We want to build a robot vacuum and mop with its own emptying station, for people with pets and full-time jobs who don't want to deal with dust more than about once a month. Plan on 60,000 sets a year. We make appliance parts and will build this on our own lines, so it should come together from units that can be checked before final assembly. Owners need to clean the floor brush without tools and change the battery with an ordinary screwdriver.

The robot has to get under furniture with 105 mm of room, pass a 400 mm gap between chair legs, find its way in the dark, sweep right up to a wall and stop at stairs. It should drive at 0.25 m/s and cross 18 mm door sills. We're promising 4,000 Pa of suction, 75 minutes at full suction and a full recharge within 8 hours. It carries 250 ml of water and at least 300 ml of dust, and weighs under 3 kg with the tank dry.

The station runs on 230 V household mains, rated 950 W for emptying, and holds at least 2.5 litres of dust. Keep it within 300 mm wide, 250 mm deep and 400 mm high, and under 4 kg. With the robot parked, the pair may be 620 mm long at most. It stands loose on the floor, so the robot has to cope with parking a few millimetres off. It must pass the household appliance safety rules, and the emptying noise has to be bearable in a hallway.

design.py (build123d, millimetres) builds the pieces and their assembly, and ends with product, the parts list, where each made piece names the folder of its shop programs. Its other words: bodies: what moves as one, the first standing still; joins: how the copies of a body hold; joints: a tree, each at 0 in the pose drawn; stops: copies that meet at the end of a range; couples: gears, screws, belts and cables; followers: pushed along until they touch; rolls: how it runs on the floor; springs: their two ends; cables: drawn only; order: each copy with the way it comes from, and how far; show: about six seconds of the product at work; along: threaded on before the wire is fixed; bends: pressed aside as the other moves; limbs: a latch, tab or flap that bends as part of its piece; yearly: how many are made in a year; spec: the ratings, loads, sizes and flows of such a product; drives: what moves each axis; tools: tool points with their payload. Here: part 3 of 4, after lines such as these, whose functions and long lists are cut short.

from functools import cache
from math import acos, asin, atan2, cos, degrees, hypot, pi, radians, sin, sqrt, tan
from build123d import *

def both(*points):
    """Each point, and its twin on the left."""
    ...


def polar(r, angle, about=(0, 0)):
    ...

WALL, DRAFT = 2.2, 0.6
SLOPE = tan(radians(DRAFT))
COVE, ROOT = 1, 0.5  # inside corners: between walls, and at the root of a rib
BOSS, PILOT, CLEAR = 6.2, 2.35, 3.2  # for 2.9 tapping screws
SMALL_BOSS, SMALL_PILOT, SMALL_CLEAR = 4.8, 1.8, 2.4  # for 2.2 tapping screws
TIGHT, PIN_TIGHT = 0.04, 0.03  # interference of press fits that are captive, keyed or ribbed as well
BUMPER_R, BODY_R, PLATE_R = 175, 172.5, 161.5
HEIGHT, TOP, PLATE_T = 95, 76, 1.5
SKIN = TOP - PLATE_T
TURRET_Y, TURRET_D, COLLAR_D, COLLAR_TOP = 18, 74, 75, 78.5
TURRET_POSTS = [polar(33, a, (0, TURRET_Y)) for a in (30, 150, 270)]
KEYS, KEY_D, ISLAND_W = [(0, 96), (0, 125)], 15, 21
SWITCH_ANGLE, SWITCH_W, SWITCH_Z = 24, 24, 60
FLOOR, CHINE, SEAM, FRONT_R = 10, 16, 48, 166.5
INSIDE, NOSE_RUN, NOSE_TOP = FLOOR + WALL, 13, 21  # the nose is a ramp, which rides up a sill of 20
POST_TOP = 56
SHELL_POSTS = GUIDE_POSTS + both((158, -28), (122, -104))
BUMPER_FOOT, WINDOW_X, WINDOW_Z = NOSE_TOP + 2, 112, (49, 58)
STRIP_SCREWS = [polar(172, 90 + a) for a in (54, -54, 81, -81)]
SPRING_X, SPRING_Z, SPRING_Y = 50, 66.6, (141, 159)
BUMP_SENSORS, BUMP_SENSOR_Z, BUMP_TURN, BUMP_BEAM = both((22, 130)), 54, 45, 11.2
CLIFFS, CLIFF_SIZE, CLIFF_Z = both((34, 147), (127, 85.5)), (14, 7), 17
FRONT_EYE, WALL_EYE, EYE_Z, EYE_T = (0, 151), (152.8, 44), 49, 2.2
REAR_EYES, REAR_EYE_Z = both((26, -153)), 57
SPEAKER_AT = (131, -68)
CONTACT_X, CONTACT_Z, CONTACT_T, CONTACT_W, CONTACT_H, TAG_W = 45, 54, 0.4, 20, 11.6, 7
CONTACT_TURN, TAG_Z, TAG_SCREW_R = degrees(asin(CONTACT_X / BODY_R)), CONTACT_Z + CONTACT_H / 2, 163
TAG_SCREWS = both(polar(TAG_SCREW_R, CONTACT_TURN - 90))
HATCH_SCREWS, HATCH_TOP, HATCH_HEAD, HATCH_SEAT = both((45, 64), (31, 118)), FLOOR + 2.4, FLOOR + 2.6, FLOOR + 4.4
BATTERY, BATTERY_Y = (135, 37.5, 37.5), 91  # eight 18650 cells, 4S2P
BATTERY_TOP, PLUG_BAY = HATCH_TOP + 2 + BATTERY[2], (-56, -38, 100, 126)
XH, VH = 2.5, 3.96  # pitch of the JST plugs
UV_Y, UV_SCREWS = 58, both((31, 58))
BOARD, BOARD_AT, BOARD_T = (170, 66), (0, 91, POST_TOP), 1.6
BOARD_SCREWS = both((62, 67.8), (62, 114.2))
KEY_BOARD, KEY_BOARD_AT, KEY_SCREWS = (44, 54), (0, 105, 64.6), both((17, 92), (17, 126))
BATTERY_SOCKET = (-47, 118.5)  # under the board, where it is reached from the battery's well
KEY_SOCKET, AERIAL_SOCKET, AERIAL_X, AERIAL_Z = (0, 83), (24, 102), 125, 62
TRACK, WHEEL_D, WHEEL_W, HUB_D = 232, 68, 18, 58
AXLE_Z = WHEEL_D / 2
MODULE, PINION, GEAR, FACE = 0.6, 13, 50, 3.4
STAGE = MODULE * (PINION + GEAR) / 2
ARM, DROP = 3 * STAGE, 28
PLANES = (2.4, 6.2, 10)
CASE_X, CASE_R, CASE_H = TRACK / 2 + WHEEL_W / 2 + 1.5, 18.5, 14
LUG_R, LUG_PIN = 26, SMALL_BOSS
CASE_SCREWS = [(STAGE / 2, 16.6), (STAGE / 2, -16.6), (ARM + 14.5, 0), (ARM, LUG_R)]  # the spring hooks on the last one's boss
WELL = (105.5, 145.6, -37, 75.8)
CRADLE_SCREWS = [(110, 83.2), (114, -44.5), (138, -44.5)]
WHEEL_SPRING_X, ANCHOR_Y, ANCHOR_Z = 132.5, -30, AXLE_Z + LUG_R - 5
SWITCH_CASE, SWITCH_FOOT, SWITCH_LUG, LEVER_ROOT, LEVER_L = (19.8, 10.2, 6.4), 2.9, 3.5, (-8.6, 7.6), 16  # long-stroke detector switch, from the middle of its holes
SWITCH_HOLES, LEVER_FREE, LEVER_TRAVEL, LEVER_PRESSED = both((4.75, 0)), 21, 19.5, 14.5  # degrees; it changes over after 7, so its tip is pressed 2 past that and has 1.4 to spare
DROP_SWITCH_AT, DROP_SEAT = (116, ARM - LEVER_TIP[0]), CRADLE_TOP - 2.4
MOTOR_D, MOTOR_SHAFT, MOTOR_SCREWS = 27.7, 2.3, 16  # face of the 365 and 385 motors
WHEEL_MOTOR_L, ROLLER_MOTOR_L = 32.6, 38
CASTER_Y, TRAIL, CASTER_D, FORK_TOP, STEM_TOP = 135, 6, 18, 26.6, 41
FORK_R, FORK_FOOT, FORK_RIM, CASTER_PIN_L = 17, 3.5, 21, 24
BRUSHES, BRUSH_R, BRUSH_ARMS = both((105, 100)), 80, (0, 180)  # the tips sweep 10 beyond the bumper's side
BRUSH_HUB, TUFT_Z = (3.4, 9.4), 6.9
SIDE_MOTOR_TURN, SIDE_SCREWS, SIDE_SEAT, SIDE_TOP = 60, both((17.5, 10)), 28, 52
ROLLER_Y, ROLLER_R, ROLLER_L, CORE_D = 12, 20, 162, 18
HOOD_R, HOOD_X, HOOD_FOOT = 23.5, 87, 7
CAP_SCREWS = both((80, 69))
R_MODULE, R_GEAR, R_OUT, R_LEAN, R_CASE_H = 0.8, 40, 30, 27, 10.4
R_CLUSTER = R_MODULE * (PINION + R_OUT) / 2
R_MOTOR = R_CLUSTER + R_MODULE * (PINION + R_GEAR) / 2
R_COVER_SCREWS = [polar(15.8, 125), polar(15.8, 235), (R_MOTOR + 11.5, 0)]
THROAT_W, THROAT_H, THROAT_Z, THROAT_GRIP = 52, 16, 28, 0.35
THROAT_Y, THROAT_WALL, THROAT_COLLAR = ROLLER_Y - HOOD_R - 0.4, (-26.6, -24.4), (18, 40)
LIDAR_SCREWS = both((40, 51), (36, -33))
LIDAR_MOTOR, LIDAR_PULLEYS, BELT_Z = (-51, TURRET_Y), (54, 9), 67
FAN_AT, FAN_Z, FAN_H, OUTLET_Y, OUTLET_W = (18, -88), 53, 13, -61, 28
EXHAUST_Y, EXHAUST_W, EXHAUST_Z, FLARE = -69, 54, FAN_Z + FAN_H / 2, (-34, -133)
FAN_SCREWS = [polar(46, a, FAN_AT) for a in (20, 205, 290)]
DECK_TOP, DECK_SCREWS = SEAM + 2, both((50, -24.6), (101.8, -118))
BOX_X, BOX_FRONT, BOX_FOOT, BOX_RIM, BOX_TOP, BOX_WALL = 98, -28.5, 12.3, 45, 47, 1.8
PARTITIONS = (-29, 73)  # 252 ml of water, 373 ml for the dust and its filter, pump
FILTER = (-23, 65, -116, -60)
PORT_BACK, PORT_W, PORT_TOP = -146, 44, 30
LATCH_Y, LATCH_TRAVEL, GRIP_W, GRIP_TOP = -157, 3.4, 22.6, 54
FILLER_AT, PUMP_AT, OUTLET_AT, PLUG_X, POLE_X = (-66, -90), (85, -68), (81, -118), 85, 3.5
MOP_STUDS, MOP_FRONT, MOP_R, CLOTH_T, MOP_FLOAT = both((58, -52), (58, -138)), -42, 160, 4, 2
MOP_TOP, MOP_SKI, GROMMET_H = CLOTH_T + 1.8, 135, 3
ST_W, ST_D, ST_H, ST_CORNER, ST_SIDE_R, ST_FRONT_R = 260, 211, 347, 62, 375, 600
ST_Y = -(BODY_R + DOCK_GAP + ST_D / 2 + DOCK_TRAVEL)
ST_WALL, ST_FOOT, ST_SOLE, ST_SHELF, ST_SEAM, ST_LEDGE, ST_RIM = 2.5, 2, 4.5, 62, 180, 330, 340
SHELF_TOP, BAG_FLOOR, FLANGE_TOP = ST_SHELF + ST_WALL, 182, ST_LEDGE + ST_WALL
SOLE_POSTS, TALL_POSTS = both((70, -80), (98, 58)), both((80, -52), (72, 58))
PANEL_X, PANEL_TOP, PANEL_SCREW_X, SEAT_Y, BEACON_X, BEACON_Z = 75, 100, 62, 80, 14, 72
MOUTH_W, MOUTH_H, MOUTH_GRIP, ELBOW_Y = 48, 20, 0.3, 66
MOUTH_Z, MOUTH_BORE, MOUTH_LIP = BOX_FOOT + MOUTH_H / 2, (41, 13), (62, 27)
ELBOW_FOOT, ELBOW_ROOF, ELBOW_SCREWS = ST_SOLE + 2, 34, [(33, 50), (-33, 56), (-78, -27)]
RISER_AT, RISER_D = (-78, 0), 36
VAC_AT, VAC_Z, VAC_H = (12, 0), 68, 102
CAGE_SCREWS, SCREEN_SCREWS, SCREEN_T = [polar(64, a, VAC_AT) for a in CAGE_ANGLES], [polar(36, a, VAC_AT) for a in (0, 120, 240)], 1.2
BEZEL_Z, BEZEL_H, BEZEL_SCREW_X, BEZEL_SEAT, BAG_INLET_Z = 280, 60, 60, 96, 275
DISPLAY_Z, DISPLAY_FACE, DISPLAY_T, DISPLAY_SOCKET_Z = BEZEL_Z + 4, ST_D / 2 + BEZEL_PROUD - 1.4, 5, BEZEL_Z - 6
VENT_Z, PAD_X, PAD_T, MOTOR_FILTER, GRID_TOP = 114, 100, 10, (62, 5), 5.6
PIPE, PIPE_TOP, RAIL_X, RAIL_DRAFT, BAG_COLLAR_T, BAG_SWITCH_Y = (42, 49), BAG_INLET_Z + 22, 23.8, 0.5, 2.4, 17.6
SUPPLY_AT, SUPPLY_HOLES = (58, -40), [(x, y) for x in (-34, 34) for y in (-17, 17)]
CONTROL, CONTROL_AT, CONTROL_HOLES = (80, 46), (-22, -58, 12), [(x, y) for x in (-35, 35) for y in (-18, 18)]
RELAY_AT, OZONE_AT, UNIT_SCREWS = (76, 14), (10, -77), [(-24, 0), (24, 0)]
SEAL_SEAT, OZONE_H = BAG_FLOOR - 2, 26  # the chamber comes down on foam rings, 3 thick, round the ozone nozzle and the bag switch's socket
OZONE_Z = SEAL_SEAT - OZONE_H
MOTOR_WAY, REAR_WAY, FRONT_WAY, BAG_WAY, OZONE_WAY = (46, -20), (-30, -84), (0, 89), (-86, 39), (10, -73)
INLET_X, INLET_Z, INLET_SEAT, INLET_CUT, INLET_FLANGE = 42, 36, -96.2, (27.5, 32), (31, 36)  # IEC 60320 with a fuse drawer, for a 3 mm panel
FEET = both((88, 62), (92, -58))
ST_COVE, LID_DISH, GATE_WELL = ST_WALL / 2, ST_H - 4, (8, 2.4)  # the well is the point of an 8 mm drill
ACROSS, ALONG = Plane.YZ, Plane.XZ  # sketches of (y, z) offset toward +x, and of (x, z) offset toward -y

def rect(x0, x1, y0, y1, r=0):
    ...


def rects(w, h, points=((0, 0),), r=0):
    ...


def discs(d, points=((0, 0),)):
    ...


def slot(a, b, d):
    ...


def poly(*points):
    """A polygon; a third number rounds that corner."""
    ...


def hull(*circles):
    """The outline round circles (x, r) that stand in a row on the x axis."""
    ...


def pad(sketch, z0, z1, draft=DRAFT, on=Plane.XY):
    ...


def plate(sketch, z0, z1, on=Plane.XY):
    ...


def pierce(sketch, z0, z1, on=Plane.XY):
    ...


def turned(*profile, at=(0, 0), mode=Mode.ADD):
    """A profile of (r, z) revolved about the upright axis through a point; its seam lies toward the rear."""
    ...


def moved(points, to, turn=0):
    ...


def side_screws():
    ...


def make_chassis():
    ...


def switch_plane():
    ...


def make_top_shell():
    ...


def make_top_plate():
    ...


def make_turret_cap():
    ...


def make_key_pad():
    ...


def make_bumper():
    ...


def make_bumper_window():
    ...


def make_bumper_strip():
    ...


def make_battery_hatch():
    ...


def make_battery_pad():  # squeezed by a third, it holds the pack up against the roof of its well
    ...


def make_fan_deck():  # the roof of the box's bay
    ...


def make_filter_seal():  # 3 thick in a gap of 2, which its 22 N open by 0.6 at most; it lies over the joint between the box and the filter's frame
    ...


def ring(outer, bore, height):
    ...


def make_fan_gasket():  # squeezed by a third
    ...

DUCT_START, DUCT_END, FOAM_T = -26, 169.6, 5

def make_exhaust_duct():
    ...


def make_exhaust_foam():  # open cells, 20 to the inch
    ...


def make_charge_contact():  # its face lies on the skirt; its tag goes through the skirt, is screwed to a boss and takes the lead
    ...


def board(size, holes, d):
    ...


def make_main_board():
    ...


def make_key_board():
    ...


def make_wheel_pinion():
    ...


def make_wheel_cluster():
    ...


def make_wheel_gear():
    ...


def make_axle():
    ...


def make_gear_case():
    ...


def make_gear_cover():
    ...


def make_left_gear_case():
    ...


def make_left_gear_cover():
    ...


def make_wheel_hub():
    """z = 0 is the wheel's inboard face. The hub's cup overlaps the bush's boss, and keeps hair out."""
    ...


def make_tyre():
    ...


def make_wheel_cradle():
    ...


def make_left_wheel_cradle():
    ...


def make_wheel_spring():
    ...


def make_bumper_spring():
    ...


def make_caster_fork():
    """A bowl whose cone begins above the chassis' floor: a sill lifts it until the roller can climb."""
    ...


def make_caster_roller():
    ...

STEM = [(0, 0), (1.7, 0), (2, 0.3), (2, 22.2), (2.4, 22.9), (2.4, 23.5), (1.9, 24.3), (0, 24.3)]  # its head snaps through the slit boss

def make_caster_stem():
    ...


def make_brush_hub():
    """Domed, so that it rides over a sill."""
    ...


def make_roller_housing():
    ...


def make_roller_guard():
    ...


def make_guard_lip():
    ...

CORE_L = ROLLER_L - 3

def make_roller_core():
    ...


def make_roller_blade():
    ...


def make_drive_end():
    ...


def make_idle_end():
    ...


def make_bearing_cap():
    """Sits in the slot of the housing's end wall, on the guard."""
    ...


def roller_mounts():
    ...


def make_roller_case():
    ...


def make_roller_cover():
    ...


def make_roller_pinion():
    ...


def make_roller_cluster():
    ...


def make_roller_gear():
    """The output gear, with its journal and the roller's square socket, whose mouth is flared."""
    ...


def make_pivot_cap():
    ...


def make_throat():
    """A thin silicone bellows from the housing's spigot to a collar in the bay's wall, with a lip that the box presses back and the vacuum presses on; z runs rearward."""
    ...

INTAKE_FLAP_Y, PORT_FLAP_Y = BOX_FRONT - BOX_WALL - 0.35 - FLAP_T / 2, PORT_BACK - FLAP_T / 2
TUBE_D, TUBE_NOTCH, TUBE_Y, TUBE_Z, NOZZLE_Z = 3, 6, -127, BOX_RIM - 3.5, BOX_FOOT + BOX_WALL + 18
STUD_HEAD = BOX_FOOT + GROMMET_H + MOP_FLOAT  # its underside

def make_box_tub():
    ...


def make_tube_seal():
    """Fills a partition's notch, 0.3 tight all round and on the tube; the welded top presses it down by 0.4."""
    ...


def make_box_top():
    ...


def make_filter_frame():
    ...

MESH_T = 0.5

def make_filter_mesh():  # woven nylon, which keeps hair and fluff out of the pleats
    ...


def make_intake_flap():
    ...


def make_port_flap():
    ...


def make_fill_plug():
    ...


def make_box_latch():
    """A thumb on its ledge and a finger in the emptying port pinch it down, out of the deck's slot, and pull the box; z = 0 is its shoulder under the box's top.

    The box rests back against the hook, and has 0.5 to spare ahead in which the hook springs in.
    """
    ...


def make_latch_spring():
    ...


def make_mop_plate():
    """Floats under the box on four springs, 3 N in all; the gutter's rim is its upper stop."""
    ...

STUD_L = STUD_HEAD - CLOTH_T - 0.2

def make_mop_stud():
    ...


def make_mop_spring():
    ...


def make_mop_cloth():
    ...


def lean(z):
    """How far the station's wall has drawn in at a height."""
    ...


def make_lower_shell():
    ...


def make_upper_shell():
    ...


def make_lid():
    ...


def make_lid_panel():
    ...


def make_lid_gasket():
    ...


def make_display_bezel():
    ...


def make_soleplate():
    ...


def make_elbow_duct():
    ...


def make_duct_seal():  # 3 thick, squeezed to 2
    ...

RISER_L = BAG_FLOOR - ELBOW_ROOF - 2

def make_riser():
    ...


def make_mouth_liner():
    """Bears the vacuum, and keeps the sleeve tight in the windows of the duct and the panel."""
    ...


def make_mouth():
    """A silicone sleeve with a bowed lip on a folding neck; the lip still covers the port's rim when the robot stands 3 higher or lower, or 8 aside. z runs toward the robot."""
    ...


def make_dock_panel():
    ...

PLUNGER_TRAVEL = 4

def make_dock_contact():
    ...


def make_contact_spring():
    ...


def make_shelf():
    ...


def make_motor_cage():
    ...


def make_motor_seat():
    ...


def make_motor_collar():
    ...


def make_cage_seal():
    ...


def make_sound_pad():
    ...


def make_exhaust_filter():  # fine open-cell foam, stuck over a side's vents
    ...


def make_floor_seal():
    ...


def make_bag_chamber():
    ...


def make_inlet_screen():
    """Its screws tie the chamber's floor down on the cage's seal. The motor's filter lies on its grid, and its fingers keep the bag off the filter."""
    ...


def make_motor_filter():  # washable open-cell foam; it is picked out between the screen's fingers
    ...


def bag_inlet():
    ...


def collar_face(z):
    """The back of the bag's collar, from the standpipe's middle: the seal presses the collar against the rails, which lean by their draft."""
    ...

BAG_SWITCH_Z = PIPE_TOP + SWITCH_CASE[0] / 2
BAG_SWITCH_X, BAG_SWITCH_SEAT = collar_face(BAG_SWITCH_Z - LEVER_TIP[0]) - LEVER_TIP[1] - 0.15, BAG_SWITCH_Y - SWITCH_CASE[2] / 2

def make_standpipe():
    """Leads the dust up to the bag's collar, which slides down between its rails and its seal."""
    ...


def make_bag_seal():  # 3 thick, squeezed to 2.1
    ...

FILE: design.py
@cache
def make_control_board():
    return board(CONTROL, CONTROL_HOLES, CLEAR)


def screw(d, length, head, height, point=0.8):
    with BuildPart() as p:
        turned((0, -length), (d * (0.1 if point > 0.5 else 0.38), -length), (d / 2, point * d - length), (d / 2, 0), (head / 2, 0), (head / 2, height * 0.55), (head * 0.32, height), (0, height))
        pierce(rects(d, d / 4) + rects(d / 4, d), height, height * 0.4)
    return p.part


def pin(d, length):
    with BuildPart() as p:
        turned((0, 0), (0.4 * d, 0), (d / 2, 0.1 * d), (d / 2, length - 0.1 * d), (0.4 * d, length), (0, length))
    return p.part


def motor_can(length, encoder=False):
    with BuildPart() as p:
        turned((1.2, 2), (5, 2), (5, 0), (MOTOR_D / 2, 0, 1.2), (MOTOR_D / 2, -length), (1.2, -length))
        pierce(discs(2.5, [(0, s * MOTOR_SCREWS / 2) for s in (1, -1)]), 0, -4)
        plate(rects(2.6, 0.6, [(0, s * 10.5) for s in (1, -1)]), -length, -length - 3.5)
        if encoder:
            plate(discs(26) - discs(4), -length, -length - 1.4)
            plate(rects(3, 4, [polar(9.5, a) for a in (135, 225)]) + rects(4, 11, [(10, 0)]), -length - 1.4, -length - 4.6)
    return p.part


def motor_shaft(length, encoder=False, reach=7):
    with BuildPart() as p:
        plate(discs(MOTOR_SHAFT), -length - (4.6 if encoder else 0.5), reach)
        if encoder:
            plate(discs(13), -length - 1.8, -length - 4.6)
    return p.part


def make_side_motor():
    with BuildPart() as p:
        plate(hull((0, 14), (22, 12)).rotate(Axis.Z, 90), SIDE_SEAT - 8, SIDE_SEAT + 2)
        plate(slot(*SIDE_SCREWS, 7) - discs(CLEAR, SIDE_SCREWS), SIDE_SEAT, SIDE_SEAT + 2)
        plate(discs(21, [(0, 22)]), SIDE_SEAT + 2, SIDE_TOP)
        plate(discs(8.6), SIDE_SEAT - 8, BRUSH_HUB[1] + 0.4)
        pierce(discs(5.8), BRUSH_HUB[1], SIDE_SEAT - 1)
    return p.part


def make_side_shaft():
    with BuildPart() as p:
        plate(discs(5.7), BRUSH_HUB[1], SIDE_SEAT - 1.1)
        plate(rects(4, 4), BRUSH_HUB[0] + 0.2, BRUSH_HUB[1])
    return p.part


def make_tuft():
    with BuildPart() as p:
        loft([(ACROSS.offset(x) * rects(w, h, [(0, z)], 0.5)).face() for x, w, h, z in ((6, 3, 2.4, TUFT_Z), (13, 3, 2.4, TUFT_Z), (BRUSH_R, 8, 1.6, 0.8))], ruled=True)
    return p.part


def make_bristle_row():
    """Tufts in a chevron along the roller's core."""
    half, twist = CORE_L / 2 - 1, 60
    root = ((discs(2 * ROLLER_R) - discs(CORE_D)) & rect(0, ROLLER_R, -1.4, 1.4)).rotate(Axis.Z, -twist / 2)
    with BuildPart() as p:
        add(Solid.extrude_linear_with_rotation(root.face(), (0, 0, 0), (0, 0, half), twist))
        mirror(about=Plane.XY)
    return p.part


def make_battery():
    length, width, height = BATTERY
    with BuildPart() as p:
        plate(rects(width, height, r=9.2), -length / 2, length / 2, ACROSS)
        fillet(p.faces().filter_by(Axis.X).edges(), 1.5)
    return p.part


def plug_body(poles, pitch, play=0):
    """With its key."""
    return rects(poles * pitch + 0.7 + play, 2.3 * pitch - 1.6 + play) + rects(pitch / 2 + play, 1 + play, [(0, 1.15 * pitch - 0.9)])


def make_socket(poles, pitch):
    with BuildPart() as p:
        plate(rects(poles * pitch + 2.3, 2.3 * pitch), 0, 2.8 * pitch)
        pierce(plug_body(poles, pitch, -TIGHT), 2.8 * pitch, 0.8 * pitch)
    return p.part


def make_plug(poles, pitch):
    """As it stands in its socket."""
    with BuildPart() as p:
        plate(plug_body(poles, pitch), 0.8 * pitch, 4.2 * pitch)
    return p.part


def make_lidar_base():
    centre = (0, TURRET_Y)
    with BuildPart() as p:
        plate(discs(72, [centre]) + slot(centre, LIDAR_MOTOR, 27) + [slot(centre, ear, 8) for ear in LIDAR_SCREWS] - discs(CLEAR, LIDAR_SCREWS), POST_TOP, POST_TOP + 2)
        pad(discs(66, [centre]), POST_TOP + 2, BELT_Z - 1.6, 2)
        plate(discs(30, [centre]), BELT_Z - 1.6, BELT_Z + 5)
        plate(discs(24, [LIDAR_MOTOR]), POST_TOP - 4, BELT_Z - 1.6)
        pierce(discs(2.1, [LIDAR_MOTOR]), BELT_Z, POST_TOP)
    return p.part


def make_lidar_head():
    r = LIDAR_PULLEYS[0] / 2
    with BuildPart() as p:
        turned((15.05, BELT_Z - 1.5), (r + 1, BELT_Z - 1.5), (r + 1, BELT_Z - 0.3), (r, BELT_Z - 0.3), (r, BELT_Z + 2.3), (r + 1.5, BELT_Z + 2.3), (r + 1, HEIGHT - 3.5, 2), (0, HEIGHT - 3.5), (0, BELT_Z + 5.1), (15.05, BELT_Z + 5.1))
        pierce(discs(8, [(-11, 83.7)]) + discs(5.5, [(13, 83.7)]), -30, -19, ALONG)  # lens and laser
    return p.part


def make_lidar_pulley():
    r = LIDAR_PULLEYS[1] / 2
    with BuildPart() as p:
        turned((0, POST_TOP + 0.1), (1, POST_TOP + 0.1), (1, BELT_Z - 1.2), (r + 1.2, BELT_Z - 1.2), (r + 1.2, BELT_Z - 0.3), (r, BELT_Z - 0.3), (r, BELT_Z + 2.3), (r + 1.2, BELT_Z + 2.3), (r + 1.2, BELT_Z + 3.2), (0, BELT_Z + 3.2))
    return p.part


def make_lidar_belt():
    loop = lambda grow: hull((LIDAR_MOTOR[0], LIDAR_PULLEYS[1] / 2 + grow), (0, LIDAR_PULLEYS[0] / 2 + grow))
    with BuildPart() as p:
        plate(loop(1.2) - loop(0), BELT_Z, BELT_Z + 2)
    return p.part


def make_fan_casing():
    outlet = OUTLET_Y - FAN_AT[1]
    ears = [(x - FAN_AT[0], y - FAN_AT[1]) for x, y in FAN_SCREWS]
    with BuildPart() as p:
        plate(discs(78, [(0, 2)]), 0, FAN_H)
        plate(rects(OUTLET_W, FAN_H, [(outlet, FAN_H / 2)], 1), 0, DUCT_START - FAN_AT[0] - 6, ACROSS)
        for ear in ears:
            plate(slot((0, 0), ear, 8) - discs(CLEAR, [ear]), 6, 8)
        turned((0, FAN_H), (18, FAN_H), (18, FAN_H + 5.8), (0, FAN_H + 5.8))
        pierce(discs(75, [(0, 2)]) + rect(-60, 0, outlet - OUTLET_W / 2 + 1.5, outlet + OUTLET_W / 2 - 1.5), 1.4, FAN_H - 1.4)
        pierce(discs(24), 0, 2)
        pierce(discs(3.1), 2, FAN_H + 4)
    return p.part


def impeller(d, eye, z0, z1):
    plate(discs(d) - discs(eye), z0, z0 + 0.8)
    plate(discs(d), z1 - 0.8, z1)
    blade = slot((eye / 2 + 1, 0), polar(d / 2 - 1, 45), 1)
    plate(Sketch([blade.rotate(Axis.Z, a).face() for a in range(0, 360, 40)]), z0, z1)


def make_fan_impeller():
    with BuildPart() as p:
        impeller(60, 24, 2.4, 10)
        plate(discs(3), 10, FAN_H + 3.9)
        plate(discs(8), 10, FAN_H - 1.5)
    return p.part


def make_vacuum_motor():
    with BuildPart() as p:
        turned((0, 0), (18, 0), (18, 8), (41, 12), (41, 64), (52, 64), (52, VAC_H), (16, VAC_H), (16, VAC_H - 1.5), (50.5, VAC_H - 1.5), (50.5, 66), (39, 66), (39, 50), (4.05, 50), (4.05, 3), (0, 3))
        pierce(rects(36, 9, [(0, 57)], 2), -45, 45, ALONG)
        plate(rects(96, 14), 16, 28)  # brush holders
        pierce(discs(8.1), 3, 50)
    return p.part


def make_vacuum_rotor():
    with BuildPart() as p:
        impeller(94, 32, -VAC_H + 3, -VAC_H + 13)
        plate(discs(8), -VAC_H + 13, -3.1)
        plate(discs(30), -62, -50.1)
        mirror(about=Plane.XY, mode=Mode.REPLACE)
    return p.part


def block(w, d, h, r=0.8):
    with BuildPart() as p:
        plate(rects(w, d, r=r), 0, h)
    return p.part


def make_cliff_sensor():
    with BuildPart() as p:
        plate(rects(*CLIFF_SIZE, r=1), 0, 5)
        plate(rects(CLIFF_SIZE[0] + 2, CLIFF_SIZE[1] + 2, r=1), 5, 12)
        pierce(discs(4, both((3.4, 0))), 0, 1.5)
    return p.part


def make_eye():
    with BuildPart() as p:
        plate(rect(-4, 4, -3.5, 5, 1) - discs(CLEAR), 0, EYE_T)
        plate(rect(-7, 7, 4, 9, 0.6), 0, 9)
        plate(discs(3, both((3, 4.5))), -9, -10.2, ALONG)
    return p.part


def make_bump_sensor():
    with BuildPart() as p:
        plate(rect(-4, 4, -4, 8, 1) + rect(-8, 8, 6, 15, 1) - discs(CLEAR), 0, 1.6)
        plate(rects(3, 6.5, both((6.5, BUMP_BEAM))), 1.6, 10)
    return p.part


def make_uv_lamp():
    with BuildPart() as p:
        plate(rects(49.6, 7.6, r=2), FLOOR + 0.2, INSIDE + 6)
        plate(rects(70, 10, r=2) - discs(SMALL_CLEAR, [(x, 0) for x, _ in UV_SCREWS]), INSIDE + 6, INSIDE + 7.6)
    return p.part


def make_switch_case():
    length, height, thick = SWITCH_CASE
    with BuildPart() as p:
        plate(rect(-length / 2, length / 2, -SWITCH_FOOT, height - SWITCH_FOOT) - discs(2.35, SWITCH_HOLES), -thick / 2, thick / 2)
        plate(rects(0.5, SWITCH_LUG, [(x, -SWITCH_FOOT - SWITCH_LUG / 2) for x in (-8, 0.8, 8)]), -1, 1)
        pierce(discs(1.3, [LEVER_ROOT]), -1.9, 1.9)
    return p.part


def make_switch_lever():
    """About its hinge."""
    with BuildPart() as p:
        plate(discs(1.2) + rect(0, LEVER_L, -0.15, 0.15), -1.8, 1.8)
    return p.part


def make_tact_switch():
    with BuildPart() as p:
        plate(rects(6, 6), 0, 3.5)
        plate(discs(3.5), 3.5, 5)
    return p.part


def make_main_switch():
    with BuildPart() as p:
        plate(rects(SWITCH_W, 9, r=1), 0, 1.2)
        plate(rects(SWITCH_W - 4, 7, r=0.6), 0, -12)
        plate(poly((-3.95, -2.55), (3.95, -2.55), (3.4, -7), (-3.4, -7)), -3, 3, ACROSS)  # barbs
        pierce(rects(16, 5, r=0.5) - rects(8, 5, [(4, 0)]), 1.2, 0.2)
    return p.part


def make_speaker():
    with BuildPart() as p:
        turned((0, 1.5), (12, 1), (12, 0), (14, 0), (14, 2.6), (8, 3.2), (8, 5), (0, 5))
    return p.part


def make_filter():
    length, width = FILTER[1] - FILTER[0] - 3.4, FILTER[3] - FILTER[2] - 3.4
    with BuildPart() as p:
        plate(rects(length, width, r=2.5), 0, 9)
        pierce(rects(2, width - 4, [(x, 0) for x in range(-36, 37, 6)]), 9, 1)
        pierce(rects(2, width - 4, [(x, 0) for x in range(-39, 40, 6)]), 0, 8)
    return p.part


def make_pump():
    with BuildPart() as p:
        plate(rects(18, 18, r=4), 0, 20, ALONG)
        plate(rects(15, 18, r=6), 0, -22, ALONG)
        plate(discs(2.2, both((4, 3))), 20, 25, ALONG)
        pierce(discs(1.2, both((4, 3))), 16, 25, ALONG)
    return p.part


def hose(d, bore, *points):
    with BuildPart() as p:
        with BuildLine() as path:
            FilletPolyline(*points, radius=3.5 * d) if len(points) > 2 else Line(*points)
        with BuildSketch(Plane(points[0], z_dir=Vector(points[1]) - Vector(points[0]))):
            Circle(d / 2)
            Circle(bore / 2, mode=Mode.SUBTRACT)
        sweep(path=path.line)
    return p.part


def make_suction_tube():
    """From the tank's floor, over both partitions, to the pump."""
    x, y = PUMP_AT[0] + 4, PUMP_AT[1] - 21
    return hose(TUBE_D, 2, (-48, TUBE_Y, BOX_FOOT + BOX_WALL + 1), (-48, TUBE_Y, TUBE_Z), (x, TUBE_Y, TUBE_Z), (x, y - 10, NOZZLE_Z), (x, y, NOZZLE_Z))


def make_delivery_tube():
    return hose(TUBE_D, 2, (OUTLET_AT[0], PUMP_AT[1] - 21, NOZZLE_Z), (OUTLET_AT[0], OUTLET_AT[1] + 4, NOZZLE_Z))


def make_valve():
    with BuildPart() as p:
        turned((1.6, 0), (3.5, 0), (3.5, 21), (0, 21), (0, 19), (0.8, 19), (0.8, 3), (1.6, 3))
        plate(discs(2.2, [(0, 18)]), -2, -8, ALONG)
        pierce(discs(1.2, [(0, 18)]), 0, -8, ALONG)
    return p.part


def make_spring_pin():
    with BuildPart() as p:
        plate(rect(-2.5, 2.5, 0.8, 6, 0.3), 0, 7)
        plate(discs(2, [(0, 3.5)]), -1, 0, ALONG)
    return p.part


def make_bag():
    foot, body = BAG_FLOOR + ST_WALL, RISER_AT[0] + 28.5
    collar = Plane((RISER_AT[0] + collar_face(0), 0, 0), x_dir=(0, 1, 0), z_dir=(cos(radians(RAIL_DRAFT)), 0, -sin(radians(RAIL_DRAFT))))
    with BuildPart() as p:
        plate(rect(body, 101, -75, 75, 36), foot + 13.2, ST_LEDGE - 1)
        fillet(p.edges().filter_by(Plane.XY), 14)
        pierce(rect(body + 1, 100, -74, 74, 35), foot + 27.2, ST_LEDGE - 15)
        pierce(rect(body + 14, 87, -61, 61, 22), foot + 14.2, ST_LEDGE - 2)
        plate(rect(-26, 26, foot + 2.03, BAG_INLET_Z + 36, 3), 0, BAG_COLLAR_T, collar)
        plate(discs(34, [(0, BAG_INLET_Z)]), 2, 7.2, collar)
        pierce(bag_inlet(), 0, 9, collar)
    return p.part


def make_supply():
    with BuildPart() as p:
        plate(rects(76, 42, r=1) - discs(CLEAR, SUPPLY_HOLES), 0, 1.6)
        plate(rects(22, 22) + rects(4, 26, [(16, 0)]) + rects(8, 14, both((32, 0))), 1.6, 19)
        plate(discs(12.5, [(-20, 6)]) + discs(8, [(23, 7), (23, -7)]), 1.6, 21)
    return p.part


def eared_unit(height):
    with BuildPart() as p:
        plate(slot(*UNIT_SCREWS, 9) - discs(CLEAR, UNIT_SCREWS), 0, 2)
        plate(rects(38, 22, r=2), 0, height)
    return p.part


def make_ozone_generator():
    with BuildPart() as p:
        add(eared_unit(OZONE_H))
        nozzle = [(OZONE_WAY[0] - OZONE_AT[0], OZONE_WAY[1] - OZONE_AT[1])]
        plate(discs(3.3, nozzle), OZONE_H, OZONE_H + 5)
        pierce(discs(2, nozzle), OZONE_H + 5, OZONE_H - 6)
    return p.part


def make_mains_inlet():  # IEC 60320 C18, over its fuse drawer
    with BuildPart() as p:
        plate(rects(*INLET_FLANGE, r=2), 0, 3)
        plate(rects(INLET_CUT[0] - 0.4, INLET_CUT[1], r=2.3), 0, -24)
        plate(rects(0.8, 6.3, both((7, 3))), -24, -32)
        plate(poly((-14.7, -3.35), (14.7, -3.35), (13.3, -10), (-13.3, -10)), -4, 4, ALONG)  # barbs
        pierce(poly((-12.3, -3.3), (12.3, -3.3), (12.3, 8.3), (7.3, 13.3), (-7.3, 13.3), (-12.3, 8.3)) - rects(2, 4, both((7, 3))), 3, -13.5)
        pierce(rects(24, 8, [(0, -10.2)]) - rects(23, 7, [(0, -10.2)]), 3, 1.5)
    return p.part


def make_display():
    with BuildPart() as p:
        plate(rects(63.9, 29.9, r=2), 0, -3.2)
        plate(rects(70, 36), -3.2, -DISPLAY_T)
        add(Pos(0, DISPLAY_Z - DISPLAY_SOCKET_Z, -DISPLAY_T) * Rot(180, 0, 0) * make_socket(4, XH))
    return p.part


def make_foot():
    with BuildPart() as p:
        pad(discs(16), ST_FOOT, 0, 10)
    return p.part


def facing(origin, z_dir, x_dir=None):
    return Plane(origin, x_dir=x_dir or ((0, 1, 0) if z_dir[0] else (1, 0, 0)), z_dir=z_dir).location


def downward(points, z):
    """Places of screws driven from above."""
    return [Pos(x, y, z) for x, y in points]


def upward(points, z):
    return [Pos(x, y, z) * Rot(180, 0, 0) for x, y in points]


SIDES = (1, -1)
CASES = [facing((s * CASE_X, 0, AXLE_Z), (s, 0, 0)) for s in SIDES]
LEFT_CASE = facing((-CASE_X, 0, AXLE_Z), (1, 0, 0))
ROLLER = Pos(0, ROLLER_Y, ROLLER_R)
LEANING = (0, sin(radians(R_LEAN)), cos(radians(R_LEAN)))
ROLL, R_CASE = [facing((x, ROLLER_Y, ROLLER_R), (1, 0, 0), LEANING) for x in (0, HOOD_X)]
BRUSH_PLACES = [Pos(x, y) * Rot(0, 0, degrees(atan2(y, x)) + 90) for x, y in BRUSHES]
STATION = Pos(0, ST_Y, 0)
LATCH_AT = (0, LATCH_Y, BOX_RIM)
DROP_SWITCHES = [facing((s * DROP_SWITCH_AT[0], DROP_SWITCH_AT[1], DROP_SEAT - SWITCH_FOOT), (-1, 0, 0)) for s in SIDES]
BAG_SWITCH = STATION * facing((RISER_AT[0] + BAG_SWITCH_X, BAG_SWITCH_Y, BAG_SWITCH_Z), (0, -1, 0), (0, 0, -1))
ANCHORS = both((WHEEL_SPRING_X, ANCHOR_Y))
BATTERY_PLACE = Pos(*BATTERY_SOCKET, POST_TOP) * Rot(180, 0, 0)
DISPLAY = STATION * facing((0, DISPLAY_FACE, DISPLAY_Z), (0, 1, 0))
BAG_SOCKET = STATION * Pos(*BAG_WAY, SEAL_SEAT - 2.8)
AERIAL_Y = WELL[3] + WALL - SLOPE * (AERIAL_Z - AXLE_Z)

if __name__ == "__main__":
    tapping, small, motor_screw = screw(2.9, 9.5, 5.5, 2.4), screw(2.2, 6.5, 4.2, 1.8), screw(2.5, 5, 5, 2.1, 0.12)
    wheel_motor, wheel_rotor = motor_can(WHEEL_MOTOR_L, True), motor_shaft(WHEEL_MOTOR_L, True)
    gear_pin, cover_bush, axle_bush, grommet = pin(2, 16), ring(6, 3, 3), ring(8, 5, 6), ring(7.9, 3.4, GROMMET_H)
    side_motor, side_shaft, tuft, bristles = make_side_motor(), make_side_shaft(), make_tuft(), make_bristle_row()
    cliff, eye, bump, tact, foot = make_cliff_sensor(), make_eye(), make_bump_sensor(), make_tact_switch(), make_foot()
    switch_case, switch_lever, washer, long_small = make_switch_case(), make_switch_lever(), ring(7, 3.2, 0.5), screw(2.2, 13, 4.2, 1.8)
    pump_pad, pump_pin, beacon = block(5, 4.4, 7, 0.3), make_spring_pin(), block(20, 8, 10, 2)
    wheel_face = Pos(0, 0, -WHEEL_W - 1.5)
    face_screws = [(0, s * MOTOR_SCREWS / 2) for s in SIDES]
    assembly = Compound(children=[
        Location() * make_chassis(),  # Chassis-1
        Location() * make_top_shell(),  # Top shell-1
        Pos(0, 0, SKIN) * make_top_plate(),  # Top plate-1
        Location() * make_turret_cap(),  # Turret cap-1
        Location() * make_key_pad(),  # Key pad-1
        switch_plane().location * Pos(0, SWITCH_Z, BODY_R - 0.05) * make_main_switch(),  # Main switch-1
        *[Rot(0, 0, s * CONTACT_TURN) * Pos(0, -BODY_R, TAG_Z) * make_charge_contact() for s in SIDES],  # Charge contact
        Location() * make_bumper(),  # Bumper-1
        Location() * make_bumper_window(),  # Bumper window-1
        Location() * make_bumper_strip(),  # Bumper strip-1
        *[facing((s * SPRING_X, SPRING_Y[0], SPRING_Z), (0, 1, 0)) * make_bumper_spring() for s in SIDES],  # Bumper spring
        Location() * make_battery_hatch(),  # Battery hatch-1
        Pos(0, BATTERY_Y, BATTERY_TOP - BATTERY[2] / 2) * make_battery(),  # Battery-1
        BATTERY_PLACE * make_socket(3, VH),  # Battery socket-1
        BATTERY_PLACE * make_plug(3, VH),  # Battery plug-1
        *[at * make_battery_pad() for at in downward(both((38, BATTERY_Y)), HATCH_TOP)],  # Battery pad
        Pos(AERIAL_X, AERIAL_Y, AERIAL_Z) * Rot(DRAFT - 90, 0, 0) * block(36, 8, 0.4),  # Aerial-1
        Pos(BOARD_AT) * make_main_board(),  # Main board-1
        Pos(KEY_BOARD_AT) * make_key_board(),  # Key board-1
        *[at * tact for at in downward(KEYS, KEY_BOARD_AT[2] + BOARD_T)],  # Key switch
        *[at * cliff for at in downward(CLIFFS, CLIFF_Z)],  # Cliff sensor
        *[at * Rot(0, 0, -s * BUMP_TURN) * bump for at, s in zip(downward(BUMP_SENSORS, BUMP_SENSOR_Z), SIDES)],  # Bump sensor
        *[at * eye for at in (Pos(*FRONT_EYE, EYE_Z), Pos(*WALL_EYE, EYE_Z) * Rot(0, 0, -90), *[Pos(*rear, REAR_EYE_Z) * Rot(0, 0, 180) for rear in REAR_EYES])],  # Infrared sensor
        Pos(0, UV_Y) * make_uv_lamp(),  # UV lamp-1
        Pos(*SPEAKER_AT, INSIDE) * make_speaker(),  # Speaker-1
        Location() * make_wheel_cradle(),  # Right cradle-1
        Location() * make_left_wheel_cradle(),  # Left cradle-1
        *[at * switch_case for at in DROP_SWITCHES],  # Drop switch
        *[at * Pos(LEVER_ROOT) * Rot(0, 0, LEVER_FREE) * switch_lever for at in DROP_SWITCHES],  # Drop lever
        *[at * washer for at in upward(ANCHORS, ANCHOR_Z)],  # Anchor washer
        *[at * small for at in upward(ANCHORS, ANCHOR_Z - 0.5)],  # Anchor screw
        *[facing((s * WHEEL_SPRING_X, ANCHOR_Y + LUG_PIN / 2, AXLE_Z + LUG_R), (0, 1, 0)) * make_wheel_spring() for s in SIDES],  # Wheel spring
        CASES[0] * make_gear_case(),  # Right gear case-1
        LEFT_CASE * make_left_gear_case(),  # Left gear case-1
        CASES[0] * make_gear_cover(),  # Right gear cover-1
        LEFT_CASE * make_left_gear_cover(),  # Left gear cover-1
        *[case * Pos(ARM, 0) * wheel_motor for case in CASES],  # Wheel motor
        *[case * Pos(ARM, 0) * wheel_rotor for case in CASES],  # Wheel rotor
        *[case * Pos(ARM, 0, PLANES[0] - 0.2) * make_wheel_pinion() for case in CASES],  # Wheel pinion
        *[case * Pos((2 - k) * STAGE, 0, PLANES[k]) * make_wheel_cluster() for case in CASES for k in (0, 1)],  # Wheel cluster
        *[case * Pos(0, 0, PLANES[2]) * make_wheel_gear() for case in CASES],  # Wheel gear
        *[case * Pos(k * STAGE, 0) * gear_pin for case in CASES for k in (2, 1)],  # Gear pin
        *[case * make_axle() for case in CASES],  # Axle
        *[case * Pos(0, 0, -7.4) * axle_bush for case in CASES],  # Axle bush
        *[case * Pos(0, 0, CASE_H) * cover_bush for case in CASES],  # Cover bush
        *[case * wheel_face * make_wheel_hub() for case in CASES],  # Wheel hub
        *[case * wheel_face * make_tyre() for case in CASES],  # Tyre
        Pos(0, CASTER_Y) * make_caster_fork(),  # Caster fork-1
        Pos(0, CASTER_Y, STEM_TOP + 0.1 - STEM[3][1]) * make_caster_stem(),  # Caster stem-1
        facing((-CASTER_PIN_L / 2, CASTER_Y - TRAIL, CASTER_D / 2), (1, 0, 0)) * pin(3, CASTER_PIN_L),  # Caster pin-1
        facing((0, CASTER_Y - TRAIL, CASTER_D / 2), (1, 0, 0)) * make_caster_roller(),  # Caster roller-1
        *[Pos(at) * Rot(0, 0, s * SIDE_MOTOR_TURN) * side_motor for at, s in zip(BRUSHES, SIDES)],  # Side motor
        *[at * side_shaft for at in BRUSH_PLACES],  # Side shaft
        *[at * make_brush_hub() for at in BRUSH_PLACES],  # Brush hub
        *[at * Rot(0, 0, a) * tuft for at in BRUSH_PLACES for a in BRUSH_ARMS],  # Tuft
        ROLLER * make_roller_housing(),  # Roller housing-1
        ROLLER * make_roller_guard(),  # Roller guard-1
        ROLLER * Pos(0, -HOOD_R, HOOD_FOOT - ROLLER_R - 2.4) * make_guard_lip(),  # Guard lip-1
        ROLL * make_roller_core(),  # Roller core-1
        *[ROLL * Rot(0, 0, a) * make_roller_blade() for a in (0, 180)],  # Roller blade
        *[ROLL * Rot(0, 0, a) * bristles for a in (0, 180)],  # Bristle row
        ROLL * Pos(0, 0, CORE_L / 2) * make_drive_end(),  # Drive end-1
        ROLL * Rot(180, 0, 0) * Pos(0, 0, CORE_L / 2) * make_idle_end(),  # Idle end-1
        ROLL * Pos(0, 0, -HOOD_X - 0.8) * pin(3, 16),  # Roller pin-1
        facing((3.8 - HOOD_X, ROLLER_Y, ROLLER_R), (-1, 0, 0), (0, -1, 0)) * make_bearing_cap(),  # Bearing cap-1
        facing((3.8 - HOOD_X, ROLLER_Y, ROLLER_R), (-1, 0, 0)) * ring(6, 3, 4),  # Cap bush-1
        R_CASE * make_roller_case(),  # Roller case-1
        R_CASE * make_roller_cover(),  # Roller cover-1
        R_CASE * Pos(0, 0, -4) * ring(15, 12, 6),  # Roller bush-1
        R_CASE * Pos(R_CLUSTER, 0) * pin(2, 12),  # Roller gear pin-1
        R_CASE * Pos(0, 0, PLANES[0]) * make_roller_gear(),  # Roller gear-1
        R_CASE * Pos(R_CLUSTER, 0, PLANES[0] + 2 * FACE + 0.6) * Rot(180, 0, 0) * make_roller_cluster(),  # Roller cluster-1
        R_CASE * Pos(R_MOTOR, 0, PLANES[1]) * make_roller_pinion(),  # Roller pinion-1
        R_CASE * Pos(R_MOTOR, 0) * motor_can(ROLLER_MOTOR_L),  # Roller motor-1
        R_CASE * Pos(R_MOTOR, 0) * motor_shaft(ROLLER_MOTOR_L, reach=10),  # Roller rotor-1
        *[at * make_pivot_cap() for at in downward(CAP_SCREWS, ROLLER_R + 2.8)],  # Pivot cap
        facing((0, THROAT_Y, THROAT_Z), (0, -1, 0)) * make_throat(),  # Throat-1
        Location() * make_fan_deck(),  # Fan deck-1

        Pos(0, 0, SEAM - 2) * make_filter_seal(),  # Filter seal-1
        Pos(*FAN_AT, DECK_TOP) * make_fan_gasket(),  # Fan gasket-1
        Pos(*FAN_AT, FAN_Z) * make_fan_casing(),  # Fan-1
        Pos(*FAN_AT, FAN_Z) * make_fan_impeller(),  # Fan impeller-1
        Location() * make_exhaust_duct(),  # Exhaust duct-1
        facing((FLARE[1], EXHAUST_Y, EXHAUST_Z), (-1, 0, 0)) * make_exhaust_foam(),  # Exhaust foam-1
        Location() * make_lidar_base(),  # Lidar base-1
        Pos(0, TURRET_Y) * make_lidar_head(),  # Lidar head-1
        Pos(LIDAR_MOTOR) * make_lidar_pulley(),  # Lidar pulley-1
        Pos(0, TURRET_Y) * make_lidar_belt(),  # Lidar belt-1
        Location() * make_box_tub(),  # Box tub-1
        Location() * make_box_top(),  # Box top-1
        Location() * make_filter_frame(),  # Filter frame-1
        Pos(0, 0, BOX_TOP - 12) * make_filter_mesh(),  # Filter mesh-1
        Pos(sum(FILTER[:2]) / 2, FAN_AT[1], BOX_TOP - 12 + MESH_T) * make_filter(),  # HEPA filter-1
        Pos(0, INTAKE_FLAP_Y, BOX_TOP - 0.9) * make_intake_flap(),  # Intake flap-1
        Pos(0, PORT_FLAP_Y, PORT_TOP + BOX_WALL) * make_port_flap(),  # Port flap-1
        Pos(*FILLER_AT, BOX_TOP - 0.9) * make_fill_plug(),  # Fill plug-1
        Pos(LATCH_AT) * make_box_latch(),  # Box latch-1
        Pos(0, LATCH_Y, PORT_TOP + BOX_WALL) * make_latch_spring(),  # Latch spring-1
        Pos(*PUMP_AT, BOX_FOOT + BOX_WALL + 15) * make_pump(),  # Water pump-1
        Pos(*OUTLET_AT, BOX_FOOT + BOX_WALL) * make_valve(),  # Check valve-1
        *[Pos(PLUG_X + s * POLE_X, BOX_FRONT - 2.2, SEAM - 10) * pump_pad for s in SIDES],  # Pump pad
        *[Pos(PLUG_X + s * POLE_X, BOX_FRONT, SEAM - 10) * pump_pin for s in SIDES],  # Pump pin
        *[at * grommet for at in downward(MOP_STUDS, BOX_FOOT)],  # Mop grommet
        *[at * make_mop_stud() for at in downward(MOP_STUDS, STUD_HEAD - STUD_L)],  # Mop stud
        *[at * make_mop_spring() for at in downward(MOP_STUDS, MOP_TOP)],  # Mop spring
        Location() * make_suction_tube(),  # Suction tube-1
        *[facing((x, TUBE_Y, TUBE_Z), (1, 0, 0)) * make_tube_seal() for x in PARTITIONS],  # Tube seal
        Location() * make_delivery_tube(),  # Delivery tube-1
        Location() * make_mop_plate(),  # Mop plate-1
        Location() * make_mop_cloth(),  # Mop cloth-1
        *[at * tapping for at in upward(SHELL_POSTS, POST_TOP - 2)],  # Shell screw
        *[at * tapping for at in upward(HATCH_SCREWS, HATCH_HEAD)],  # Hatch screw
        *[at * tapping for at in downward(both(*CRADLE_SCREWS), AXLE_Z + 2.4)],  # Cradle screw
        *[at * tapping for at in downward(DECK_SCREWS, DECK_TOP)],  # Deck screw
        *[at * tapping for at in downward(FAN_SCREWS, FAN_Z + 8)],  # Fan screw
        *[at * tapping for at in downward(LIDAR_SCREWS, POST_TOP + 2)],  # Lidar screw
        *[at * tapping for at in downward(BOARD_SCREWS, POST_TOP + BOARD_T)],  # Board screw
        *[at * tapping for at in downward(side_screws(), SIDE_SEAT + 2)],  # Side motor screw
        *[at * tapping for at in downward(CAP_SCREWS, ROLLER_R + 4.8)],  # Pivot screw
        *[at * tapping for at in downward(BUMP_SENSORS, BUMP_SENSOR_Z + 1.6) + downward([FRONT_EYE, WALL_EYE], EYE_Z + EYE_T) + downward(REAR_EYES, REAR_EYE_Z + EYE_T)],  # Sensor screw
        *[R_CASE * at * tapping for at in downward(roller_mounts(), 2)],  # Roller case screw
        *[R_CASE * at * small for at in downward(R_COVER_SCREWS, R_CASE_H + 1.8)],  # Roller cover screw
        *[case * at * small for case, places in ((CASES[0], downward(CASE_SCREWS, CASE_H + 2)), (LEFT_CASE, upward(CASE_SCREWS, -CASE_H - 2))) for at in places],  # Cover screw
        *[at * small for at in upward(TURRET_POSTS, COLLAR_TOP - 2)],  # Turret screw
        *[at * small for at in upward(KEY_SCREWS, KEY_BOARD_AT[2])],  # Key screw
        *[at * small for at in upward(TAG_SCREWS, TAG_Z - CONTACT_T)],  # Contact screw
        *[at * small for at in upward(STRIP_SCREWS, BUMPER_FOOT - 2)],  # Strip screw
        *[at * small for at in downward(UV_SCREWS, INSIDE + 7.6)],  # Lamp screw
        *[motor * at * motor_screw for motor in (CASES[0] * Pos(ARM, 0), CASES[1] * Pos(ARM, 0), R_CASE * Pos(R_MOTOR, 0)) for at in downward(face_screws, 2)],  # Motor screw
        STATION * make_soleplate(),  # Soleplate-1
        *[STATION * Pos(at) * foot for at in FEET],  # Foot
        STATION * make_lower_shell(),  # Lower shell-1
        STATION * make_upper_shell(),  # Upper shell-1
        STATION * make_lid(),  # Lid-1
        STATION * Pos(0, 0, LID_DISH) * make_lid_panel(),  # Lid panel-1
        STATION * Pos(0, 0, FLANGE_TOP) * make_lid_gasket(),  # Lid gasket-1
        STATION * make_display_bezel(),  # Display bezel-1
        DISPLAY * make_display(),  # Display-1
        DISPLAY * Pos(0, DISPLAY_Z - DISPLAY_SOCKET_Z, -DISPLAY_T) * Rot(180, 0, 0) * make_plug(4, XH),  # Display plug-1
        STATION * make_dock_panel(),  # Dock panel-1
        *[STATION * facing((s * BEACON_X, ST_D / 2 - 1.1, BEACON_Z), (0, -1, 0)) * beacon for s in SIDES],  # Beacon
        *[STATION * facing((s * CONTACT_X, SEAT_Y + PLUNGER_TRAVEL, CONTACT_Z), (0, 1, 0)) * make_dock_contact() for s in SIDES],  # Dock contact
        *[STATION * facing((s * CONTACT_X, SEAT_Y, CONTACT_Z), (0, 1, 0)) * make_contact_spring() for s in SIDES],  # Contact spring
        STATION * facing((0, ELBOW_Y - 6, MOUTH_Z), (0, 1, 0)) * make_mouth(),  # Mouth-1
        STATION * facing((0, ELBOW_Y - 6, MOUTH_Z), (0, 1, 0)) * make_mouth_liner(),  # Mouth liner-1
        STATION * Pos(0, 0, ST_SOLE) * make_duct_seal(),  # Duct seal-1
        STATION * make_elbow_duct(),  # Elbow duct-1
        STATION * Pos(*RISER_AT, BAG_FLOOR - RISER_L) * make_riser(),  # Riser-1
        STATION * make_shelf(),  # Shelf-1
        STATION * Pos(*VAC_AT, SHELF_TOP) * make_motor_seat(),  # Motor seat-1
        STATION * Pos(*VAC_AT, VAC_Z) * make_vacuum_motor(),  # Vacuum motor-1
        STATION * Pos(*VAC_AT, VAC_Z) * make_vacuum_rotor(),  # Vacuum rotor-1
        STATION * Pos(*VAC_AT, VAC_Z + VAC_H) * make_motor_collar(),  # Motor collar-1
        STATION * make_motor_cage(),  # Motor cage-1
        STATION * Pos(*VAC_AT, VAC_Z + VAC_H + 6 + ST_WALL) * make_cage_seal(),  # Cage seal-1
        *[STATION * facing((s * PAD_X, 0, SHELF_TOP + COVE + 50), (s, 0, 0)) * make_sound_pad() for s in SIDES],  # Sound pad
        *[STATION * Rot(0, 0, a) * Pos(ST_W / 2 - ST_WALL - lean(VENT_Z), 0, VENT_Z) * Rot(0, -DRAFT, 0) * facing((0, 0, 0), (-1, 0, 0)) * make_exhaust_filter() for a in (0, 180)],  # Exhaust filter
        STATION * make_bag_chamber(),  # Bag chamber-1
        STATION * Pos(*VAC_AT, BAG_FLOOR + ST_WALL) * make_inlet_screen(),  # Inlet screen-1
        STATION * Pos(*VAC_AT, BAG_FLOOR + ST_WALL + GRID_TOP) * make_motor_filter(),  # Motor filter-1
        STATION * Pos(RISER_AT) * make_standpipe(),  # Standpipe-1
        STATION * make_bag(),  # Dust bag-1
        STATION * Pos(RISER_AT[0] + PIPE[0] / 2 - SLOPE * (BAG_INLET_Z - BAG_FLOOR - ST_WALL), 0, BAG_INLET_Z) * Rot(0, 90 - DRAFT, 0) * make_bag_seal(),  # Bag seal-1
        BAG_SWITCH * switch_case,  # Bag switch-1
        BAG_SWITCH * Pos(LEVER_ROOT) * Rot(0, 0, LEVER_FREE - LEVER_PRESSED) * switch_lever,  # Bag lever-1
        *[BAG_SWITCH * at * long_small for at in upward(SWITCH_HOLES, -SWITCH_CASE[2] / 2)],  # Switch screw
        BAG_SOCKET * make_socket(2, XH),  # Bag socket-1
        BAG_SOCKET * make_plug(2, XH),  # Bag plug-1
        *[STATION * at * make_floor_seal() for at in downward([BAG_WAY, OZONE_WAY], SEAL_SEAT)],  # Floor seal
        STATION * Pos(CONTROL_AT) * make_control_board(),  # Control board-1
        STATION * Pos(*SUPPLY_AT, CONTROL_AT[2]) * make_supply(),  # Power supply-1
        STATION * Pos(*RELAY_AT, CONTROL_AT[2]) * eared_unit(22),  # Motor relay-1
        STATION * Pos(*OZONE_AT, OZONE_Z) * make_ozone_generator(),  # Ozone generator-1
        STATION * facing((INLET_X, INLET_SEAT - 0.2, INLET_Z), (0, -1, 0)) * make_mains_inlet(),  # Mains inlet-1
        *[STATION * at * tapping for at in downward(ELBOW_SCREWS, CONTROL_AT[2] + 2)],  # Duct screw
        *[STATION * at * tapping for at in downward(moved(SUPPLY_HOLES, SUPPLY_AT) + moved(CONTROL_HOLES, CONTROL_AT[:2]), CONTROL_AT[2] + BOARD_T) + downward(moved(UNIT_SCREWS, RELAY_AT), CONTROL_AT[2] + 2)],  # Base screw
        *[STATION * facing((s * PANEL_SCREW_X, SEAT_Y - 2.2, CONTACT_Z), (0, -1, 0)) * tapping for s in SIDES],  # Panel screw
        *[STATION * at * tapping for at in downward(SOLE_POSTS, SHELF_TOP)],  # Shelf screw
        *[STATION * at * tapping for at in downward(CAGE_SCREWS, SHELF_TOP + 7.5 + ST_WALL) + downward(moved(UNIT_SCREWS, OZONE_AT), OZONE_Z + 2)],  # Cage screw
        *[STATION * at * tapping for at in downward(TALL_POSTS, BAG_FLOOR + ST_WALL)],  # Chamber screw
        *[STATION * at * tapping for at in downward(SCREEN_SCREWS, BAG_FLOOR + ST_WALL + SCREEN_T)],  # Screen screw
        *[STATION * facing((s * BEZEL_SCREW_X, BEZEL_SEAT, BEZEL_Z), (0, -1, 0)) * tapping for s in SIDES],  # Bezel screw
    ])


def made(material, finish, *names, **more):
    return {name: {"folder": name.lower().replace(" ", "_"), "material": material, "finish": finish, **more} for name in names}


def bought(what, grams, finish, *names, **more):
    return {name: {"bought": what, "grams": grams, "finish": finish, **more} for name in names}


def standard(what, *names):
    return {name: {"bought": what} for name in names}


def copies(name, *numbers):
    return [f"{name}-{k}" for k in (numbers if len(numbers) > 1 else range(1, numbers[0] + 1))]


def ones(*names):
    return [f"{name}-1" for name in names]


def put(names, way, travel=40, **more):
    return {"put": [names] if isinstance(names, str) else names, "from": list(way), "travel": travel, **more}


def hinge(name, on, at, axis, moves=None, **more):
    return {"name": name, "type": "hinge", "on": on, "moves": moves or name, "at": list(at), "axis": list(axis), **more}


def slide(name, on, at, axis, span, moves=None, **more):
    return {"name": name, "type": "slide", "on": on, "moves": moves or name, "at": list(at), "axis": list(axis), "range": span, **more}


def mesh(follows, drive, ratio, *between):
    return {"follows": follows, "drive": drive, "ratio": ratio, "between": list(between)}


def in_station(x, y, z):
    return [x, y + ST_Y, z]


UP, DOWN, AHEAD, BEHIND, RIGHT, LEFT = (0, 0, 1), (0, 0, -1), (0, 1, 0), (0, -1, 0), (1, 0, 0), (-1, 0, 0)
UP_THE_RAILS, BAG_LIFT = (sin(radians(RAIL_DRAFT)), 0, cos(radians(RAIL_DRAFT))), 135
HANDS = [("right", "Right", 1, 1), ("left", "Left", -1, 2)]
BLACK, GLOSS, WHITE, GREY = "#19191b plastic", "#070708 plastic", "white plastic", "dark grey plastic"
MOTOR_THREADS = [{"male": False, "d": 2.5, "pitch": 0.45, "from": [0, s * MOTOR_SCREWS / 2, 0], "to": [0, s * MOTOR_SCREWS / 2, -4]} for s in SIDES]

pieces = {
    **made("ABS", BLACK, "Chassis", "Top shell", "Bumper", "Bumper strip", "Battery hatch", "Fan deck", "Exhaust duct", "Right cradle", "Left cradle", "Right gear case", "Left gear case",
           "Right gear cover", "Left gear cover", "Roller housing", "Roller case", "Roller cover", "Pivot cap", "Mop plate", "Filter frame"),
    **made("ABS", GLOSS, "Turret cap", "Lid"),
    **made("PC", GLOSS, "Top plate", "Bumper window"),
    **made("ABS", GREY, "Wheel hub", "Roller guard", "Drive end", "Idle end", "Bearing cap", "Mouth liner", "Standpipe", "Inlet screen"),
    **made("ABS", "#e2641e plastic", "Roller core", "Box latch"),
    **made("ABS", "#39424c plastic", "Box tub"), **made("ABS", "#39424c plastic", "Box top", set=True),
    **made("ABS V0", "#222326 plastic", "Soleplate", "Lower shell", "Upper shell", "Shelf"),
    **made("ABS V0", GLOSS, "Dock panel"),
    **made("ABS V0", GREY, "Elbow duct", "Bag chamber"),
    **made("ABS", "#55585f plastic", "Lid panel"),
    **made("ABS", "#b4b6b8 plastic", "Display bezel"),
    **made("PA6-GF30 V0", BLACK, "Motor cage"),
    **made("PVC", GREY, "Riser"),
    **made("acetal (POM)", WHITE, "Wheel pinion", "Wheel cluster", "Wheel gear", "Roller pinion", "Roller cluster", "Roller gear"),
    **made("PA6", BLACK, "Caster fork", "Caster roller", "Brush hub"),
    **made("TPE", "black rubber", "Tyre"),
    **made("silicone", "#2b2c2f plastic", "Key pad", "Throat", "Intake flap", "Port flap", "Fill plug", "Tube seal", "Mouth", "Roller blade"),  # the throat 30 Shore A, the rest 50
    **made("rubber EPDM", "black rubber", "Guard lip", "Motor seat", "Motor collar"),
    **made("foam", GREY, "Filter seal", "Fan gasket", "Battery pad", "Lid gasket", "Cage seal", "Duct seal", "Bag seal", "Floor seal"),  # closed cells, with a slippery skin on the filter's seal
    **made("foam", GREY, "Exhaust foam", "Motor filter", "Exhaust filter", "Sound pad"),  # open cells
    **made("fabric", WHITE, "Filter mesh"),
    **made("felt", "#3f9fd8 plastic", "Mop cloth"),
    **made("cold-heading steel C10C", "steel", "Axle", "Caster stem"),
    **made("stainless steel 304", "stainless steel", "Mop stud", "Mop spring"),
    **made("brass C260", "nickel", "Dock contact", "Charge contact"),
    **made("spring steel", "steel", "Wheel spring", "Bumper spring", "Latch spring", "Contact spring"),
    **made("FR4", "green plastic", "Main board", "Key board", "Control board"),
    **standard("TAPPING 2.9x9.5", "Shell screw", "Hatch screw", "Cradle screw", "Deck screw", "Fan screw", "Lidar screw", "Board screw", "Side motor screw", "Pivot screw", "Sensor screw",
               "Roller case screw", "Duct screw", "Base screw", "Panel screw", "Shelf screw", "Cage screw", "Chamber screw", "Screen screw", "Bezel screw"),
    **standard("TAPPING 2.2x6.5", "Roller cover screw", "Cover screw", "Turret screw", "Key screw", "Strip screw", "Lamp screw", "Anchor screw", "Contact screw"),
    **standard("ISO7045 M2.5x5", "Motor screw"),  # bought with a patch of thread lock
    **standard("ISO2338 2x16", "Gear pin"), **standard("ISO2338 2x12", "Roller gear pin"),  # each is shut in at both ends
    **standard("TAPPING 2.2x13", "Switch screw"), **standard("ISO7089 M3", "Anchor washer"),
    **bought("pin 3 x 16, knurled at one end", 0.9, "steel", "Roller pin", material="steel"), **bought("pin 3 x 24, knurled at one end", 1.3, "steel", "Caster pin", material="steel"),
    **bought("sintered bush 5 x 8 x 6", 1.2, "bronze", "Axle bush", material="sintered bronze"),
    **bought("sintered bush 3 x 6 x 3", 0.45, "bronze", "Cover bush", material="sintered bronze"),
    **bought("sintered bush 3 x 6 x 4", 0.6, "bronze", "Cap bush", material="sintered bronze"),
    **bought("sintered bush 12 x 15 x 6", 2.6, "bronze", "Roller bush", material="sintered bronze"),
    **bought("brushed DC motor 365, 14.4 V 2 W, 4600 rpm, with knurled shaft and Hall encoder", 55, "steel", "Wheel motor", threads=MOTOR_THREADS),
    **bought("brushed DC motor 365, 14.4 V 2 W, 4600 rpm, with knurled shaft and Hall encoder", 3, "steel", "Wheel rotor"),
    **bought("brushed DC motor 385, 14.4 V 9 W, 8500 rpm, with knurled shaft", 70, "steel", "Roller motor", threads=MOTOR_THREADS),
    **bought("brushed DC motor 385, 14.4 V 9 W, 8500 rpm, with knurled shaft", 2, "steel", "Roller rotor"),
    **bought("side brush gear motor 14.4 V 1 W, 50:1, 160 rpm", 34, GREY, "Side motor"),
    **bought("side brush gear motor 14.4 V 1 W, 50:1, 160 rpm", 2, WHITE, "Side shaft"),
    **bought("nylon bristle tuft", 0.6, BLACK, "Tuft", material="PA6", flexible=True),
    **bought("nylon bristle strip", 3, GREY, "Bristle row", material="PA6"),
    **bought("triangulation lidar 5 V 2 W, 360 degrees, with belt motor", 82, BLACK, "Lidar base"),
    **bought("triangulation lidar 5 V 2 W, 360 degrees, with belt motor", 48, BLACK, "Lidar head"),
    **bought("triangulation lidar 5 V 2 W, 360 degrees, with belt motor", 2, WHITE, "Lidar pulley"),
    **bought("triangulation lidar 5 V 2 W, 360 degrees, with belt motor", 0.6, "black rubber", "Lidar belt", material="rubber NBR"),
    **bought("brushless motor with blower, 14.4 V 28 W, 25000 rpm, 4000 Pa, with driver", 78, BLACK, "Fan"),
    **bought("brushless motor with blower, 14.4 V 28 W, 25000 rpm, 4000 Pa, with driver", 22, WHITE, "Fan impeller"),
    **bought("lithium-ion battery pack 14.4 V 5200 mAh, 4S2P 18650, with protection board, thermistor and lead", 400, "#2f6fc0 plastic", "Battery"),
    **bought("keyed socket JST VH, 3 poles, 10 A", 1.2, WHITE, "Battery socket"), **bought("keyed plug JST VH, 3 poles, 10 A", 1.1, WHITE, "Battery plug"),
    **bought("keyed socket JST XH, 2 poles, 3 A", 0.3, WHITE, "Bag socket"), **bought("keyed plug JST XH, 2 poles, 3 A", 0.3, WHITE, "Bag plug"),
    **bought("keyed plug JST XH, 4 poles, 3 A", 0.5, WHITE, "Display plug"), **bought("self-adhesive 2.4 GHz aerial 36 x 8", 0.3, BLACK, "Aerial"),
    **bought("infrared cliff sensor 3.3 V", 2, BLACK, "Cliff sensor"), **bought("slotted optical sensor 3.3 V", 1.5, BLACK, "Bump sensor"),
